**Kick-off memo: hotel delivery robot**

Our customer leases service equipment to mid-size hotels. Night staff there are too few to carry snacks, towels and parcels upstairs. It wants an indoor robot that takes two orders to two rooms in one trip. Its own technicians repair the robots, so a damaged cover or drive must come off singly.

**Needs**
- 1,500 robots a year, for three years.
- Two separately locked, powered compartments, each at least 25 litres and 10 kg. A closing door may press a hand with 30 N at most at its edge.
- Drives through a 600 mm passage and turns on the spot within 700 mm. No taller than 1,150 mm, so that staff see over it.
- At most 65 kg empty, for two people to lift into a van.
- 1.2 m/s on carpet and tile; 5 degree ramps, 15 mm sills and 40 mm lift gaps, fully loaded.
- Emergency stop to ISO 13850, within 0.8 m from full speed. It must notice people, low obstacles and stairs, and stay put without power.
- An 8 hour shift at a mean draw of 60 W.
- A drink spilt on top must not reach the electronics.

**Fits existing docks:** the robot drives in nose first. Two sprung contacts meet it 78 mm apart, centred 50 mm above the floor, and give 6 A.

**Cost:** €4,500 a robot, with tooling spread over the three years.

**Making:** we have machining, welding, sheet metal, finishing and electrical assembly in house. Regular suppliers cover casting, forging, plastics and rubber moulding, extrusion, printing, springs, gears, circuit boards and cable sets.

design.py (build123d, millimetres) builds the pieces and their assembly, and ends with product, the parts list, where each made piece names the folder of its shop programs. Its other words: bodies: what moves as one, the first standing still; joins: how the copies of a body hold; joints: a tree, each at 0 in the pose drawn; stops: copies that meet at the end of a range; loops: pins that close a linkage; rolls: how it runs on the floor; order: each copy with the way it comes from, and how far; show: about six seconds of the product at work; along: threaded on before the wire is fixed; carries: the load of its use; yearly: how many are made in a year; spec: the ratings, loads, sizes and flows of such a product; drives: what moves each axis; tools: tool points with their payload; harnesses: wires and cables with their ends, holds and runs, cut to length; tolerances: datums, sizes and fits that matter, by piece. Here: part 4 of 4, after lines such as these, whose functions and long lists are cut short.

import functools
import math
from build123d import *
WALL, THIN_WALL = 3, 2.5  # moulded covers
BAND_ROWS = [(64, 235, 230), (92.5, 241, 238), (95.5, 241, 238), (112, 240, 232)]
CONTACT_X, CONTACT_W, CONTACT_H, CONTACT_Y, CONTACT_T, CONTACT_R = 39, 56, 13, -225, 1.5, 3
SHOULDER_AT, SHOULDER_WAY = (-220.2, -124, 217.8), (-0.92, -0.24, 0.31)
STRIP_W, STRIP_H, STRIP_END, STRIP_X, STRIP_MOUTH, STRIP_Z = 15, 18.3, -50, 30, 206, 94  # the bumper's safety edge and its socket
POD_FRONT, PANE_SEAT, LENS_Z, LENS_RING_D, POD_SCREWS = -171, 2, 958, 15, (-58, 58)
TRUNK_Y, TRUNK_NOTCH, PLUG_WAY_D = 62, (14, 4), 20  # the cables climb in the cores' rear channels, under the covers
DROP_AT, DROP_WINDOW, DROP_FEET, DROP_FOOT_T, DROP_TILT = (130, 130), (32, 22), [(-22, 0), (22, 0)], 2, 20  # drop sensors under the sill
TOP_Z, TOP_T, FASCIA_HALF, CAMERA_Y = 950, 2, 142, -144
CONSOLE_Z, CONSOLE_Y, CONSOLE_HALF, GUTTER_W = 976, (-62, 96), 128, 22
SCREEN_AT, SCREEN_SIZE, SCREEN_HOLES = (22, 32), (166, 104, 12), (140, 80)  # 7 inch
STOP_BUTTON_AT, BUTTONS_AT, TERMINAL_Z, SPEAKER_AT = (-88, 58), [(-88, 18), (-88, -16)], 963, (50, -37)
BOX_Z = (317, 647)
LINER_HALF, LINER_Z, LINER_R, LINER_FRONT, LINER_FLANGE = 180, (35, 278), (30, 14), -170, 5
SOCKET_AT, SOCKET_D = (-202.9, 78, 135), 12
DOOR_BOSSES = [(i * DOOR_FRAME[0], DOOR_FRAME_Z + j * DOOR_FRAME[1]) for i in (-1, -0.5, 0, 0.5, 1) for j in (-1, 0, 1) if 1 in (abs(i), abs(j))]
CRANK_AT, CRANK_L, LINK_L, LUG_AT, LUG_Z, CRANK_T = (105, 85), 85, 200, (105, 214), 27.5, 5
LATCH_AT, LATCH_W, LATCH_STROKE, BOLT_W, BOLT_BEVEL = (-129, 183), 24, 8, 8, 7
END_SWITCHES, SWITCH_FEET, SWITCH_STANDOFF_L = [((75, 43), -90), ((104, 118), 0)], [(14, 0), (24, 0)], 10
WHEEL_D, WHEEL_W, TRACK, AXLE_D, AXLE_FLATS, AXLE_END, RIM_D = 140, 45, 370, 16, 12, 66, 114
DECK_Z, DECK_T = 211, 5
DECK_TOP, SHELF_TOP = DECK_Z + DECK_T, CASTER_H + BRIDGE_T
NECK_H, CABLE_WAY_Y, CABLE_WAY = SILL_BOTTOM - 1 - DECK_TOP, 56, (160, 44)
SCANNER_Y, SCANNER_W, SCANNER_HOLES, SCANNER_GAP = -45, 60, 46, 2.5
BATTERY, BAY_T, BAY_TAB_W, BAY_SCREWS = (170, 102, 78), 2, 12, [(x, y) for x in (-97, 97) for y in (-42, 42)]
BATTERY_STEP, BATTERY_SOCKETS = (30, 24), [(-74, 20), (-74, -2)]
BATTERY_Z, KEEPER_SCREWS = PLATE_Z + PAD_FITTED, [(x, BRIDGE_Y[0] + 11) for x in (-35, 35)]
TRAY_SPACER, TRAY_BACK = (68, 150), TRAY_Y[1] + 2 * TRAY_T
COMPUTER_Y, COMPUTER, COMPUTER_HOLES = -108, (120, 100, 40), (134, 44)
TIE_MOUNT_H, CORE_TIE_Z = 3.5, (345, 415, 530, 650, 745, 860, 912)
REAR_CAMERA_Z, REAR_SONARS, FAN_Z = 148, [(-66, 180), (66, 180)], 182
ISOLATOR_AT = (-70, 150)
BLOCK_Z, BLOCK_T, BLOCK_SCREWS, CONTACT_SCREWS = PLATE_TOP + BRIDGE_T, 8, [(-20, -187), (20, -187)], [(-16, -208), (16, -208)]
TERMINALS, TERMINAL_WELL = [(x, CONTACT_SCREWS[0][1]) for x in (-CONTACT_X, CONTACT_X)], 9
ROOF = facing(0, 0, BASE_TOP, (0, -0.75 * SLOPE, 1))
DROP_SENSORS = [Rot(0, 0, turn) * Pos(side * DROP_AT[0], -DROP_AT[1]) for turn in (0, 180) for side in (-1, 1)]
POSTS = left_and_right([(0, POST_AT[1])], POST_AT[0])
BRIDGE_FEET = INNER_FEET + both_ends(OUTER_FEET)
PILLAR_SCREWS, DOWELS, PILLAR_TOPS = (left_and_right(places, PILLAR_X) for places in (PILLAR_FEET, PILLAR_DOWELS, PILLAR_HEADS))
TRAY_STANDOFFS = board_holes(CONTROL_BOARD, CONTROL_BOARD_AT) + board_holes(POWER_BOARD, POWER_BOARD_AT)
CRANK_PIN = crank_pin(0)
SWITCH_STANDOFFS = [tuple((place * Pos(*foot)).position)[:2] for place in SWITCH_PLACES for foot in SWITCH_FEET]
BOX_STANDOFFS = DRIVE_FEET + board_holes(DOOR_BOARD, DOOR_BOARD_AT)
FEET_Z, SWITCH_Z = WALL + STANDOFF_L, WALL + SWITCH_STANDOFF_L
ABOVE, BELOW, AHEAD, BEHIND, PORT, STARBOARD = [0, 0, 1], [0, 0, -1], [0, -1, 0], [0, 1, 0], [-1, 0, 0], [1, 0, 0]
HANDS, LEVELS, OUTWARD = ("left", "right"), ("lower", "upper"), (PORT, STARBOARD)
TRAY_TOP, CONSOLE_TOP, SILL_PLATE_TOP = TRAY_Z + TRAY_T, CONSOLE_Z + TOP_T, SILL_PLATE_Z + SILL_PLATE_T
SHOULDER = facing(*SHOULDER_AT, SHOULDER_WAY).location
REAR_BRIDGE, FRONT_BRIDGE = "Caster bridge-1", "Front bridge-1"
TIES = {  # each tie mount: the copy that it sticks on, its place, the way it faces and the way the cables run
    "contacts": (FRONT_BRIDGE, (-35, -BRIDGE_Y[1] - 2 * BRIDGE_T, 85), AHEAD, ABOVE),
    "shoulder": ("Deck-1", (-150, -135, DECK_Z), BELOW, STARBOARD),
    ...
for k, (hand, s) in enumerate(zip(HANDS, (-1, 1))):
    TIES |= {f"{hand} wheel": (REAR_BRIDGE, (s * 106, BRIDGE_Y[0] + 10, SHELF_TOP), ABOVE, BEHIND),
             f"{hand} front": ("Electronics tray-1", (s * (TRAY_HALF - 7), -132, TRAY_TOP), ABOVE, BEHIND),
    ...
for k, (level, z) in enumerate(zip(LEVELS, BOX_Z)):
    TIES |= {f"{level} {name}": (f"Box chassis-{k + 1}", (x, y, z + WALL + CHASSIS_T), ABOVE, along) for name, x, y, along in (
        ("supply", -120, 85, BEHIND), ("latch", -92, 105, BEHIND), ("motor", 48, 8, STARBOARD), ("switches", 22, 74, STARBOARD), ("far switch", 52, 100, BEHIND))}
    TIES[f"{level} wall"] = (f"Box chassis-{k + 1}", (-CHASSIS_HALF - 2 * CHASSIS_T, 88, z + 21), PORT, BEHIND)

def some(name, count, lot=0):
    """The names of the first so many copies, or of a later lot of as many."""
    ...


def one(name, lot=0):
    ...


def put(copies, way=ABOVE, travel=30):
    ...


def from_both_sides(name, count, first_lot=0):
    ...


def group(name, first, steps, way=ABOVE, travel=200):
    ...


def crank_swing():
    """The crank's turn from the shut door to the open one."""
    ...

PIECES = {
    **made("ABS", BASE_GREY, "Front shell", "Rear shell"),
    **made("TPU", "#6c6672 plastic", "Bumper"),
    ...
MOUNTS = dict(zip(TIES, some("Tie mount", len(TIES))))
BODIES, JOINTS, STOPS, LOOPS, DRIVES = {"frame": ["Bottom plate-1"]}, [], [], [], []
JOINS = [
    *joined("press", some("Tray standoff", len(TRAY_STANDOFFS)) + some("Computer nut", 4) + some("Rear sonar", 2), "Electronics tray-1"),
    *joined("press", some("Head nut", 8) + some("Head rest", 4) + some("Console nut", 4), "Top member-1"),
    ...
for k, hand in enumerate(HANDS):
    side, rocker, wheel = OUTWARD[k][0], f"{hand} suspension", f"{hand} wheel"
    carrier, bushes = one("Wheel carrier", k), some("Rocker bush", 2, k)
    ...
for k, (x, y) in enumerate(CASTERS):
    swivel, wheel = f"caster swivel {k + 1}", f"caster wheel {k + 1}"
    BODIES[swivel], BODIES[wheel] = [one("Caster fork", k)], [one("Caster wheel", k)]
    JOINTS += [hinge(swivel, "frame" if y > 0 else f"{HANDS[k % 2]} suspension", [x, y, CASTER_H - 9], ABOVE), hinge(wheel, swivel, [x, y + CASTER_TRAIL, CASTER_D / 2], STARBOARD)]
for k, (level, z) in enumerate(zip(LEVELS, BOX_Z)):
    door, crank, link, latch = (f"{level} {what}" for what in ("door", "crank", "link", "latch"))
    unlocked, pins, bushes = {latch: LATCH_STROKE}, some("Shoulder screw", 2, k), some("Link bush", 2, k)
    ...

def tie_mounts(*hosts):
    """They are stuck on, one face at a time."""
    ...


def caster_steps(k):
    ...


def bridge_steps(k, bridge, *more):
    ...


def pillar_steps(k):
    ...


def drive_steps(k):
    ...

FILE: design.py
def box_steps(k):
    level, tail = LEVELS[k], list((Vector(*CRANK_AT) - Vector(*CRANK_PIN)).normalized())
    standoffs = some("Box standoff", len(BOX_STANDOFFS), k) + some("Switch standoff", len(SWITCH_STANDOFFS), k)
    pins, bushes = some("Shoulder screw", 2, k), some("Link bush", 2, k)
    link = group(f"{level} link with bushes", one("Link", k), [put(bushes)], BELOW, 20)
    check = [put(one("Door check", k)), put(some("Check nut", 2, k))]
    linkage = group(f"{level} linkage", one("Crank", k), [*link, put(pins[0], BELOW)], travel=40)
    drive = group(f"{level} door drive", one("Box chassis", k), [
        put(some("Strap nut", 4, k)), put(standoffs + some("Check stud", 2, k), BELOW), *tie_mounts(one("Box chassis", k)),
        put([one("Gearmotor", k), one("Gearmotor shaft", k)]), put([one("Latch", k), one("Latch bolt", k)]), put([*some("End switch", 2, k), one("Door board", k)]),
        put(some("Drive screw", len(standoffs), k)), *linkage, put(one("Set screw", k), tail, 10), *check, put(some("Liner block", 2, k))], AHEAD, 350)
    leaves = [step for i in range(4) for step in group(f"{level} leaf {i + 1}", one("Hinge leaf", 4 * k + i), [put(one("Hinge bush", 4 * k + i))], BEHIND, 30)]
    door = group(f"{level} door leaf", one("Door plate", k), [
        put(one("Lug nut", k), travel=10), put(one("Strike", k), AHEAD), put(one("Strike washer", k), BEHIND), put(one("Strike screw", k), BEHIND),
        *leaves[4:], put(some("Hinge screw", 4, 2 * k + 1), AHEAD), put(some("Hinge nut", 4, k), BEHIND),
        put(one("Door skin", k), BEHIND), put(some("Door screw", len(DOOR_BOSSES), k), AHEAD), put(one("Door gasket", k), AHEAD, 60)], BEHIND, 80)
    straps = [step for i in (2 * k, 2 * k + 1) for step in group(f"strap {i + 1}", one("Box strap", i), [put(one("Box nut", 2 * i + j), OUTWARD[1 - j]) for j in (0, 1)], BELOW, 110)]
    door[-1]["aside"] = {one("Latch bolt", k): [-LATCH_STROKE, 0, 0]}
    return [put(some("Box stop", 2, k), AHEAD), put(some("Stop screw", 2, k), AHEAD, 40), *group(f"{level} box", one("Box shell", k), [
        put(one("Release nut", k), PORT), put(one("Release screw", k), PORT), *drive, put(one("Box socket", k), PORT), *straps, put(some("Strap screw", 4, k), BELOW),
        {"put": [one("Hinge backing", k)], "path": [[0, -3, 0], [0, 0, 35], [-40, 0, 0], [0, 60, 0]]}, *leaves[:4], put(some("Hinge screw", 4, 2 * k), BEHIND),
        put(one("Rim seal", k), AHEAD), put(one("Box face", k), AHEAD, 60), put(one("Box liner", k), BEHIND, 380), put(some("Liner screw", 4, k), BEHIND, 380),
        *door, put(some("Hinge pin", 2, k), travel=60), put(some("Pin clip", 2, k), STARBOARD, 15),
        put(pins[1], BELOW, 40)], travel=650), *from_both_sides("Box screw", 2, 2 * k)]


def rail_steps(k):
    ways = (BEHIND, AHEAD) if k == 0 else (AHEAD, BEHIND)
    caps = [put(some(name, count, 2 * k + i), ways[i]) for i in (0, 1) for name, count in (("Rail cap", 1), ("Rail cap screw", 2))]
    return group(f"{HANDS[k]} rail", one("Rail", k), caps, travel=330)


def shell_steps(k, name, outward, inward, *more):
    tapes = [put(one("Bumper tape", 2 * k + i), OUTWARD[(i + k) % 2], 10) for i in (0, 1)]  # their outer film is drawn off once the bumper is on
    return [*group(name.lower(), one(name), [*more, *tapes, put(one("Pressure strip", k), outward, 200), put(one("Bumper", k), outward, 250),
                                             *(put(some(piece, 4, k), inward, 230) for piece in ("Bumper washer", "Bumper screw"))], outward, 260),
            put(some("Shell screw", 4, k), BELOW, 20)]


ORDER = [
    {"put": ["Bottom plate-1"]}, *bridge_steps(0, FRONT_BRIDGE),
    *bridge_steps(1, REAR_BRIDGE, put(some("Caster nut", 8)), put(some("Deck post", len(POSTS))), put(some("Post screw", len(POSTS)), BELOW), *caster_steps(0), *caster_steps(1)),
    put(some("Bridge screw", len(BRIDGE_FEET)), travel=80), *pillar_steps(0), *pillar_steps(1), put(some("Pillar screw", 4), BELOW, 20), put(some("Pillar dowel", 4), BELOW, 20),
    *(put(one("Ear screw", k), OUTWARD[1 - k]) for k in (0, 1)), put(some("Droop buffer", 2)), *drive_steps(0), *drive_steps(1),
    *group("keeper", "Battery keeper-1", [put("Battery pad-2", BELOW)], travel=120), put(some("Keeper screw", 4)),
    put("Contact block-1"), put(some("Block screw", 2)),
    *(step for k in (0, 1) for step in group(f"{HANDS[k]} contact", one("Charging contact", k), [put(one("Terminal nut", k), BELOW)], travel=30)),
    put(some("Contact screw", 4)), put(some("Tray spacer", 4)),
    *group("tray", "Electronics tray-1", [
        put(some("Tray standoff", len(TRAY_STANDOFFS)) + some("Computer nut", 4), BELOW), *tie_mounts("Electronics tray-1"), put(["Depth camera-1", *some("Rear sonar", 2)], BEHIND),
        put(some("Camera screw", 2), AHEAD), put(["Fan-1", "Isolator-1"], AHEAD), put([*some("Fan screw", 4), "Isolator nut-1"], BEHIND)]),
    put(some("Tray screw", 4)), put(["Power board-1", "Control board-1", "Computer-1"], travel=100), put(some("Board screw", len(TRAY_STANDOFFS)) + some("Computer screw", 4)),
    put(some("Terminal screw", 2)),
    *group("deck", "Deck-1", [
        put("Grommet-1"), put(["Laser scanner-1", *some("Neck post", 4)]), put(some("Scanner screw", 4) + some("Neck post screw", 4), BELOW),
        put(some("Bump buffer", 2), BELOW), put(some("Buffer nut", 2)), put("Neck-1", travel=100), put(some("Neck screw", 2), travel=100), *tie_mounts("Deck-1")]),
    put(some("Deck screw", len(POSTS + PILLAR_TOPS))),
    *group("portal", "Sill plate-1", [
        put(["Grommet-2", *some("Drop sensor", 4), *some("Box rest", 4)]), put(some("Sensor screw", 8)),
        *from_both_sides("Upright core", 1), *from_both_sides("Foot screw", 4), *tie_mounts("Sill plate-1", *some("Upright core", 2)),
        put("Sill-1", BELOW, 170), put(some("Sill screw", 4), BELOW)]),
    put(some("Neck post screw", 4, 1)),
    *box_steps(0), *rail_steps(0), *rail_steps(1), *from_both_sides("Rail screw", 3), *box_steps(1),
    *group("head", "Top member-1", [
        *(put(some("Head nut", 4, k) + some("Head rest", 2, k), OUTWARD[1 - k]) for k in (0, 1)), put(some("Console nut", 4), BELOW), *tie_mounts("Top member-1"),
        put("Depth camera-2", AHEAD), put(some("Camera screw", 2, 1), BEHIND), put("Camera pod-1", AHEAD), put(some("Pod screw", 2), BEHIND), put("Camera window-1", AHEAD)]),
    *from_both_sides("Head screw", 4),
    *group("console", "Console-1", [
        put([*some("Top nut", 4), "Speaker-1"], BELOW), put("Console gasket-1"), put(["Touch screen-1", "Stop button-1", "Power button-1", "Release button-1"]),
        put([*some("Screen screw", 4), "Stop button nut-1", *some("Button nut", 2)], BELOW)]),
    put(some("Console screw", 4)),
    put("Top cap-1", travel=180), put(some("Top screw", 4)),
    *from_both_sides("Upright cover", 1), *from_both_sides("Cover screw", 4),
    *group("battery", "Battery bay-1", [put("Battery pad-1"), put("Battery-1", travel=40)], BELOW, 100), put(some("Bay screw", 4), BELOW, 20),
    *shell_steps(0, "Front shell", AHEAD, BEHIND, put("Shoulder sonar-1", list(SHOULDER_WAY)), put("Roof plug-1", list(ROOF.z_dir))), *shell_steps(1, "Rear shell", BEHIND, AHEAD),
]


# ---------------------------------------------------------------- wiring
# Rails, all from the 25.2 V battery through the isolator and a 20 A fuse on the power board; the contacts charge it with 6 A through a 7.5 A fuse, a switch and three diodes side by side.
#   VLEFT, VRIGHT   25.2 V, 7.5 A each, to which the drives limit their draw, 10 A fuses; behind two relays in series, which the two channels of the stop button hold in;
#                   a capacitor on each coil holds it 0.8 s longer, in which the motors brake at 1.6 m/s2 (stop category 1)
#   VSAFE           25.2 V, 2.3 A, 3 A fuse; behind the same two relays: both brakes, and each door board through a 1.1 A fuse
#   +24V            25.2 V, 1.5 A, 3 A fuse; behind the main relay, which the power button draws in and the controller holds until the computer has shut down
#   +12V            2 A from the power board's converter: computer and fan; the computer gives 5 V to scanner, cameras and screen
#   +5V, +3V3       0.6 A from the converters of control board and door boards: controllers, sonars, drop sensors, encoders
# Hub motors: drive and encoder built in, on CAN, by the wheel harnesses. Springs put their brakes on; 0.55 A each lifts them, from the release button or the power board's switch, which then pulses at half.
# Door motors, their encoders, latches and end switches: bridge, transistor and inputs of the door boards, by the box harnesses.
# Door boards (RS485) and the three buttons: left trunk. Screen and upper camera: right trunk.
# Sonars and drop sensors (RS485) and safety edges: control board, by the front, rear and drop sensor harnesses.
# Battery gauge (RS485) and thermistor: control board, by the battery harness. Dock voltage, buttons and relay contacts: by the signal link.

RED, BLACK = "red", "black"
BUS = [("GND", BLACK), ("A", "yellow"), ("B", "green")]
CAN = [("CANH", "white"), ("CANL", "blue")]
LINK_SIGNALS = ["VDOCK_SEEN", "START_SEEN", "RELEASE_SEEN", "STOP1_SEEN", "STOP2_SEEN", "CHARGE_ON", "HOLD", "VMID_SEEN", "BRAKE_OFF", "VMOT_SEEN"]
SIGNAL_AMPS, SIGNALS = 0.05, {"A", "B", "CANH", "CANL", "HALL_A", "HALL_B", "+3V3", "TX>RX", "RX>TX"}
PORT_Y, PORT_Z = COMPUTER_Y + COMPUTER[1] / 2, (TRAY_TOP + 12, TRAY_TOP + 25)


def plugs(board, **refs):
    return {name: {"board": board, "ref": ref, "keyed": "by a label"} for name, ref in refs.items()}


def socket(copy, by, at, out, **more):
    return {"on": copy, "by": by, "at": list(at), "out": list(out), **more}


def wires(a, b, size, nets, amps=SIGNAL_AMPS, first=(1, 1)):
    """Pin after pin, from the first of each end; the amps are those of the supply wires."""
    return [[net, f"{a}.{first[0] + k}", f"{b}.{first[1] + k}", f"{size} {colour}", SIGNAL_AMPS if net in SIGNALS else amps] for k, (net, colour) in enumerate(nets)]


def usb(a, b):
    return {"kind": "USB cable", "d": 3.6, "from": a, "to": b, "amps": 0.9}


def harness(name, after, bundle, ends, runs, wires=(), cables=(), **breakouts):
    """It is tied to each tie mount that its runs name."""
    named = [stop for run in runs for stop in (run["via"] if isinstance(run, dict) else run)]
    holds = {tie: {"tie": MOUNTS[tie], "at": list(Vector(at) + Vector(normal) * (TIE_MOUNT_H + bundle / 2)), "along": along}
             for tie, (_, at, normal, along) in TIES.items() if tie in named}
    return {"name": name, "after": after, "ends": ends, "holds": {**holds, **breakouts}, "runs": runs, "wires": list(wires), "cables": list(cables)}


def covered(cover, *via):
    return {"via": list(via), "cover": cover}


def wheel_harness(k):
    hand, s = HANDS[k], OUTWARD[k][0]
    ends = {"motor": socket(one("Hub stator", k), "lead", (s * (TRACK / 2 - AXLE_END), 0, WHEEL_D / 2), OUTWARD[1 - k]), **plugs("Power board-1", power=f"J{2 + k}", bus=f"J{7 + k}")}
    tie = f"{hand} wheel"
    return harness(f"{hand.title()} wheel", "Board screw-1", 7, ends,
                   [covered("braid", "motor", 130, [s * 97, 22, 72], [s * 101, 58, 98], tie), [tie, 135, [s * 106, 122, 135], [s * 92, 106, 180], "power"], covered("twisted", tie, 120, [s * 104, 130, 130], [s * 86, 124, 165], "bus")],
                   wires("power", "motor", "AWG16 silicone", [("GND", BLACK), (f"V{hand.upper()}", RED)], 7.5) + wires("bus", "motor", "AWG24 silicone", [*CAN, ("BRAKE", "orange"), ("GND", BLACK)], 0.55, (1, 3)))


def sensor_wires(plug, sensor, amps=SIGNAL_AMPS):
    return wires(plug, sensor, "AWG26", [("+5V", RED), *BUS], amps)


def drop_harness():
    ends, runs = {}, []
    for k, place in enumerate(DROP_SENSORS):
        mouth, row = (place * Pos(0, DROP_WINDOW[1] / 2 - 2, SILL_PLATE_TOP + 6)).position, k // 2
        ends |= {f"sensor{k}": socket(one("Drop sensor", k), "JST GH 4", mouth, (BEHIND, AHEAD)[row], row=STARBOARD), **plugs("Control board-1", **{f"plug{k}": f"J{12 + k}"})}
        tie, first, last = (("front sensors", 140, 58), ("rear sensors", 95, 64))[row]
        runs += [covered("twisted", f"plug{k}", 70 - 5 * k, "fork"), covered("twisted", tie, first, f"drop {k}", last, f"sensor{k}")]
    runs += [covered("braid", "fork", 92, "neck"), covered("braid", "neck", 120, "front sensors"), covered("braid", "neck", 75, "rear sensors")]
    return harness("Drop sensors", "Neck post screw-8", 5, ends, runs, [wire for k in range(4) for wire in sensor_wires(f"plug{k}", f"sensor{k}", 0.08)],
                   fork={"at": [0, 30, 185], "along": [0, 0.8, 0.6]}, neck={"at": [0, CABLE_WAY_Y, 265], "along": ABOVE})


def trunk(hand, s):
    """From under the deck through the neck, along the sill and up the core's channel, under its cover, to the top member."""
    # The RS485 pairs stay twisted inside the braid
    ties = [f"{hand} core {k}" for k in range(len(CORE_TIE_Z))]
    rise = [stop for k, tie in enumerate(ties[1:]) for stop in (CORE_TIE_Z[k + 1] - CORE_TIE_Z[k], tie)]
    return covered("braid", "neck", 145, [s * 47, 55, 280], [s * 70, 59, 305], f"{hand} way", 59, f"{hand} sill", 80, [s * 200, TRUNK_Y, 307], [s * 218, TRUNK_Y, 319], ties[0], *rise,
                   130, [s * 215, 64, 945], [s * 196, 76, 960], [s * 170, 102, 959], f"{hand} top")


def box_harnesses(k):
    level, z, board, fitted = LEVELS[k], BOX_Z[k], one("Door board", k), one("Liner block", 2 * k)
    name = level.title()
    (shut, _), (opened, _) = END_SWITCHES  # inductive: they sense the crank 4 mm above them, and nothing presses them
    lead_z = z + SWITCH_Z + 3
    return [
        harness(f"{name} box supply", one("Box socket", k), 3.5, {"socket": socket(one("Box socket", k), "lead", Vector(SOCKET_AT) + (9.9, 0, z), STARBOARD), **plugs(board, plug="J1")},
                [covered("twisted", "socket", 150, [-185, 72, z + 120], [-186, 55, z + 45], [-174, 66, z + 22], f"{level} wall", 95, [-150, 118, z + 14], f"{level} supply", 80, [-112, 42, z + 13], "plug")],
                wires("plug", "socket", "AWG24", [("+24V", RED), *BUS], 0.6)),
        harness(f"{name} door motor", fitted, 4, {"motor": socket(one("Gearmotor", k), "JST PH 6", (CRANK_AT[0], CRANK_AT[1] - 74, z + 15), AHEAD, row=STARBOARD), **plugs(board, plug="J2")},
                [covered("sleeve", "motor", 90, [96, -16, z + 13], [74, 0, z + 11], f"{level} motor", 62, "plug")],
                wires("plug", "motor", "AWG26", [("HALL_A", "yellow"), ("HALL_B", "green"), ("+3V3", "blue"), ("GND", BLACK), ("MOTOR1", RED), ("MOTOR2", "white")], 0.3)),
        harness(f"{name} latch", fitted, 2.5, {"coil": socket(one("Latch", k), "lead", (LATCH_AT[0], LATCH_AT[1] - LATCH_W / 2, z + 20), AHEAD), **plugs(board, plug="J3")},
                [covered("twisted", "coil", 86, f"{level} latch", 55, "plug")], wires("plug", "coil", "AWG26", [("+24V", RED), ("LATCH", BLACK)], 0.35)),
        harness(f"{name} end switches", fitted, 4,
                {"shut": socket(one("End switch", 2 * k), "lead", (shut[0] - 7, shut[1], lead_z), PORT), "open": socket(one("End switch", 2 * k + 1), "lead", (opened[0] - 8, opened[1], lead_z), PORT),
                 **plugs(board, open_plug="J4", shut_plug="J5")},
                [["open", 58, f"{level} far switch", 48, f"{level} switches"], ["shut", 64, [46, 56, z + 12], f"{level} switches"],
                 [f"{level} switches", 75, [-25, 78, z + 13], "open_plug"], [f"{level} switches", 55, [-12, 73, z + 13], "shut_plug"]],
                [wire for end in ("open", "shut") for wire in wires(f"{end}_plug", end, "AWG26", [("+24V", "brown"), ("GND", "blue"), (end.upper(), BLACK)])])]

HARNESSES = [
    harness("Battery", "Deck screw-1", 9,  # its loop lets the pack come down through the hatch far enough to be unplugged
            {**{end: socket("Battery-1", by, (*at, BATTERY_Z + BATTERY[2] - BATTERY_STEP[1]), ABOVE, row=BEHIND) for end, by, at in zip(("pack", "gauge"), ("XT60", "JST XH 4"), BATTERY_SOCKETS)},
             "isolator": socket("Isolator-1", "ferrule", (ISOLATOR_AT[0] - 16, TRAY_BACK - 20, ISOLATOR_AT[1] - 5), PORT, row=ABOVE, pitch=10),
             **plugs("Power board-1", plug="J1"), **plugs("Control board-1", gauge_plug="J4")},
            [covered("braid", "pack", 78, [-86, 26, 120], [-104, 18, 119], "foot"), ["gauge", 58, [-88, 6, 114], "foot"], ["foot", 130, [-106, -21, 160], [-106, -6, 196], "battery"],
             ["battery", 77, "plug"], ["battery", 79, "to isolator", 110, [-112, 160, 185], [-112, 178, 158], "isolator"], ["battery", 90, "gauge_plug"]],
            [["GND", "plug.1", "pack.1", "AWG12 silicone black", 18], ["PACK", "pack.2", "isolator.1", "AWG12 silicone red", 18], ["BAT", "isolator.2", "plug.2", "AWG12 silicone red", 18],
             *wires("gauge_plug", "gauge", "AWG24 silicone", [("NTC", "white"), *BUS])],
            foot={"at": [-105, -5, 127], "along": [0, -0.8, 0.6]}),
    wheel_harness(0), wheel_harness(1),
    harness("Board link", "Board screw-1", 5, {**plugs("Power board-1", power="J10"), **plugs("Control board-1", control="J1")}, [covered("twisted", "power", 105, [-6, 78, 176], "control")],
            wires("power", "control", "AWG22", [("+24V", RED), ("GND", BLACK), *CAN, ("VSAFE", "orange"), ("GND", BLACK)], 1.2)),
    harness("Signal link", "Board screw-1", 5, {**plugs("Power board-1", power="J11"), **plugs("Control board-1", control="J11")}, [["power", 120, [-23, 78, 172], "control"]],
            wires("power", "control", "AWG26", [(net, "grey") for net in LINK_SIGNALS])),
    harness("Fan", "Board screw-1", 2.5, {"fan": socket("Fan-1", "lead", (20, TRAY_BACK - 7, FAN_Z - 8), STARBOARD), **plugs("Power board-1", plug="J6")},
            [covered("twisted", "fan", 90, [42, 165, 176], "plug")], wires("plug", "fan", "AWG24", [("+12V", RED), ("GND", BLACK)], 0.1)),
    harness("Computer supply", "Deck screw-1", 5, {"computer": socket("Computer-1", "Micro-Fit 2x2", (22, PORT_Y, PORT_Z[0]), BEHIND, row=STARBOARD), **plugs("Power board-1", plug="J5")},
            [covered("twisted", "computer", 110, [20, -15, 170], "deck supply", 130, [24, 95, 192], "plug")], wires("plug", "computer", "AWG20", [("+12V", "orange"), ("GND", BLACK), *CAN], 2)),
    harness("Front left", "Board screw-1", 5.5,  # the leads to the shells have loops, and are plugged with the shell held a hand's width off
            {**{pole: socket(one("Charging contact", k), "ring M4", (*TERMINALS[k], BLOCK_Z + BLOCK_T + CONTACT_T), BEHIND, row=ABOVE) for k, pole in enumerate(("minus", "plus"))},
             "sonar": socket("Shoulder sonar-1", "JST GH 4", (SHOULDER * Pos(0, 0, -16)).position, -Vector(SHOULDER_WAY)),
             **plugs("Power board-1", charger="J4"), **plugs("Control board-1", sonar_plug="J8")},
            [["minus", 42, [-38, -182, 64], "contacts"], ["plus", 102, [30, -182, 62], [-10, -177, 63], "contacts"], ["contacts", 120, [-45, -178, 122], [-76, -166, 139], "left front"],
             covered("twisted", "sonar", 220, [-180, -116, 195], [-172, -122, 155], [-195, -140, 145], [-196, -142, 188], "shoulder", 140, [-115, -142, 195], [-100, -165, 165], [-88, -160, 140], "left front"),
             covered("braid", "left front", 104, "left middle"), ["left middle", 90, [-80, 12, 164], "sonar_plug"],
             ["left middle", 135, [-86, 20, 148], [-82, 48, 170], [-70, 61, 170], "charger"]],
            [["GND", "charger.1", "minus.1", "AWG18 black", 6], ["CHARGER", "charger.2", "plus.1", "AWG18 red", 6], *sensor_wires("sonar_plug", "sonar")]),
    harness("Front right", "Board screw-1", 2.5,
            {"strip": socket("Pressure strip-1", "JST GH 2", (STRIP_X, -STRIP_MOUTH, STRIP_Z), BEHIND), **plugs("Control board-1", strip_plug="J6")},
            [covered("twisted", "strip", 230, [22, -190, 110], [14, -190, 170], [-10, -186, 170], [-4, -180, 100], "front strip", 115, [48, -177, 102], [72, -172, 128], "right front", 104, "right middle", 90, [80, 12, 164], "strip_plug")],
            wires("strip_plug", "strip", "AWG26", [("BUMPER_FRONT", "grey"), ("GND", BLACK)])),
    drop_harness(),
    harness("Rear", "Board screw-1", 5,
            {**{hand: socket(one("Rear sonar", k), "JST GH 4", (REAR_SONARS[k][0], TRAY_BACK - 8, REAR_SONARS[k][1]), AHEAD) for k, hand in enumerate(HANDS)},
             "strip": socket("Pressure strip-2", "JST GH 2", (-STRIP_X, STRIP_MOUTH, STRIP_Z), AHEAD), **plugs("Control board-1", strip_plug="J7", left_plug="J9", right_plug="J10")},
            [["strip_plug", 70, [45, 44, 170], "fork"], ["left_plug", 55, [52, 44, 166], "fork"], ["right_plug", 30, "fork"],
             covered("braid", "fork", 55, [88, 52, 150], "right edge", 53, "right corner"), covered("twisted", "right corner", 85, [74, 162, 165], "right"),
             covered("twisted", "right corner", 135, [65, 160, 137], "rear", 85, [-55, 160, 160], "left"),
             covered("twisted", "right corner", 145, [98, 165, 130], [76, 182, 113], [50, 178, 102], "rear strip", 245, [0, 176, 80], [5, 190, 62], [32, 198, 70], [20, 196, 115], [-25, 186, 112], "strip")],
            sensor_wires("left_plug", "left") + sensor_wires("right_plug", "right") + wires("strip_plug", "strip", "AWG26", [("BUMPER_REAR", "grey"), ("GND", BLACK)]),
            fork={"at": [74, 44, 164], "along": STARBOARD}),
    harness("Scanner", "Deck screw-1", 3, {"computer": socket("Computer-1", "JST GH 4", (-40, PORT_Y, PORT_Z[1]), BEHIND), "scanner": socket("Laser scanner-1", "JST GH 4", (0, SCANNER_Y, DECK_TOP), BELOW, keyed="the cable is alike at both ends")},
            [covered("twisted", "computer", 90, [-32, -36, 172], [-6, -42, 192], "scanner")], wires("computer", "scanner", "AWG26", [("+5V", RED), ("GND", BLACK), ("TX>RX", "white"), ("RX>TX", "green")], 0.4)),
    harness("Rear camera", "Deck screw-1", 3.6, {"computer": socket("Computer-1", "USB-A", (-14, PORT_Y, PORT_Z[0]), BEHIND, row=STARBOARD), "camera": socket("Depth camera-1", "USB-C", (0, TRAY_BACK, REAR_CAMERA_Z), AHEAD, row=STARBOARD)},
            [["computer", 97, [-14, -12, 165], "deck front", 73, "deck rear", 108, [-4, 150, 160], "camera"]], cables=[usb("computer", "camera")]),
    harness("Left trunk", "Neck post screw-8", 7.5,
            {**plugs("Power board-1", buttons="J9"), **plugs("Control board-1", lower_plug="J2", upper_plug="J3"),
             **{level: socket(one("Box socket", k), "Micro-Fit 2x2", Vector(SOCKET_AT) + (-1.6, 0, BOX_Z[k]), PORT, row=BEHIND, after=one("Box screw", 4 * k)) for k, level in enumerate(LEVELS)},
             "stop": socket("Stop button-1", "JST PH 4", (STOP_BUTTON_AT[0] + 11, STOP_BUTTON_AT[1], TERMINAL_Z), STARBOARD, row=BEHIND),
             "power": socket("Power button-1", "JST XH 2", (BUTTONS_AT[0][0] + 8, BUTTONS_AT[0][1], TERMINAL_Z), STARBOARD, row=BEHIND),
             "release": socket("Release button-1", "JST PH 2", (BUTTONS_AT[1][0] + 8, BUTTONS_AT[1][1], TERMINAL_Z), STARBOARD, row=BEHIND)},
            [["buttons", 100, [-44, 95, 172], [-42, 66, 180], "neck"], covered("twisted", "lower_plug", 70, "neck"), covered("twisted", "upper_plug", 70, "neck"), trunk("left", -1),
             *(covered("twisted", f"left core {tie}", 50, [-225, 74, z + SOCKET_AT[2] - 10], level) for level, tie, z in zip(LEVELS, (1, 4), BOX_Z)),
             covered("braid", "left top", 125, [-60, 106, 959], "console"), ["console", 75, [-36, 50, 962], "stop"], ["console", 105, [-36, 32, 961], "power"], ["console", 140, [-28, 5, 960], "release"]],
            [*(wire for level in LEVELS for wire in wires(f"{level}_plug", level, "AWG24", [(f"V{level.upper()}", RED), *BUS], 0.6)),
             *wires("buttons", "power", "AWG24", [("VFUSED", RED), ("START", "orange")]), *wires("buttons", "release", "AWG24", [("VFUSED", RED), ("RELEASE", "grey")], 1.1, (7, 1)),
             *wires("buttons", "stop", "AWG24", [("+24V", RED), ("STOP1", "white"), ("+24V", RED), ("STOP2", "violet")], first=(3, 1))],
            neck={"at": [-42, CABLE_WAY_Y, DECK_Z], "along": ABOVE}),
    harness("Right trunk", "Neck post screw-8", 7.5,
            {**{port: socket("Computer-1", "USB-A", (45, PORT_Y, z), BEHIND, row=STARBOARD, keyed="either port serves") for port, z in zip(("usb1", "usb2"), PORT_Z)},
             "screen": socket("Touch screen-1", "USB-C", (SCREEN_AT[0] + 36, SCREEN_AT[1] + 15, CONSOLE_Z - 6.5), BEHIND, row=STARBOARD),
             "camera": socket("Depth camera-2", "USB-C", (0, CAMERA_Y, LENS_Z), BEHIND, row=STARBOARD, after="Head screw-8")},
            [["usb1", 128, [45, 0, 162], [45, 42, 184], "neck"], ["usb2", 120, [45, -5, 170], [45, 38, 188], "neck"], trunk("right", 1),
             ["right top", 120, [70, 106, 964], "screen"], ["right top", 150, [60, 108, 958], "camera bend", 117, "camera lead", 55, "camera"]],
            cables=[usb("usb1", "screen"), usb("usb2", "camera")], neck={"at": [45, CABLE_WAY_Y, DECK_Z], "along": ABOVE}),
    harness("Speaker", "Screen screw-1", 2.5,
            {"speaker": socket("Speaker-1", "lead", (SPEAKER_AT[0], SPEAKER_AT[1] + 12, CONSOLE_Z - 5), BEHIND), "screen": socket("Touch screen-1", "JST PH 2", (SCREEN_AT[0] + 36, SCREEN_AT[1] - 15, CONSOLE_Z - 6.5), AHEAD, row=STARBOARD)},
            [covered("twisted", "speaker", 45, "screen")], wires("screen", "speaker", "AWG26", [("SPK+", RED), ("SPK-", BLACK)], 0.5)),
    *box_harnesses(0), *box_harnesses(1),
]

product = {
    "name": "Hotel delivery robot",
    "yearly": 1500,
    "pieces": PIECES,
    "bodies": BODIES,
    "joins": JOINS,
    "joints": JOINTS,
    "stops": STOPS,
    "loops": LOOPS,
    "drives": DRIVES,
    "rolls": {"along": AHEAD, "wheels": [*([f"{hand} wheel", one("Tyre", k)] for k, hand in enumerate(HANDS)), *([f"caster wheel {k + 1}", one("Caster wheel", k)] for k in range(4))]},
    "tools": [{"on": one("Box liner", k), "at": [0, 20, z + LINER_Z[0] + WALL], "payload_kg": 10} for k, z in enumerate(BOX_Z)],
    "carries": [{"on": [liner], "newtons": 100} for liner in some("Box liner", 2)],
    "tolerances": {"together": [["Bottom plate", "Pivot pillar"]]},  # the pillars are screwed down with their pins in line; then the dowel holes are reamed through both pieces, and the dowels driven in from below
    "harnesses": HARNESSES,
    "order": ORDER,
    "show": [
        {"move": {"roll": 450}, "seconds": 1.5},
        {"move": {"upper latch": LATCH_STROKE, "lower latch": LATCH_STROKE}, "seconds": 0.2},
        {"move": {"upper crank": crank_swing(), "lower crank": crank_swing()}, "seconds": 2},
        {"move": {"upper crank": 0, "lower crank": 0}, "seconds": 2},
        {"move": {"upper latch": 0, "lower latch": 0}, "seconds": 0.2},
        {"move": {"roll": 0, **{f"caster swivel {k + 1}": 180 for k in range(4)}}, "seconds": 1.5},
    ],
    "spec": {"size": [2 * BAND_ROWS[1][1], 2 * BAND_ROWS[1][2], 1000], "grams": 52000, "volts": 25.2, "watts": 60, "run_hours": 8},
}
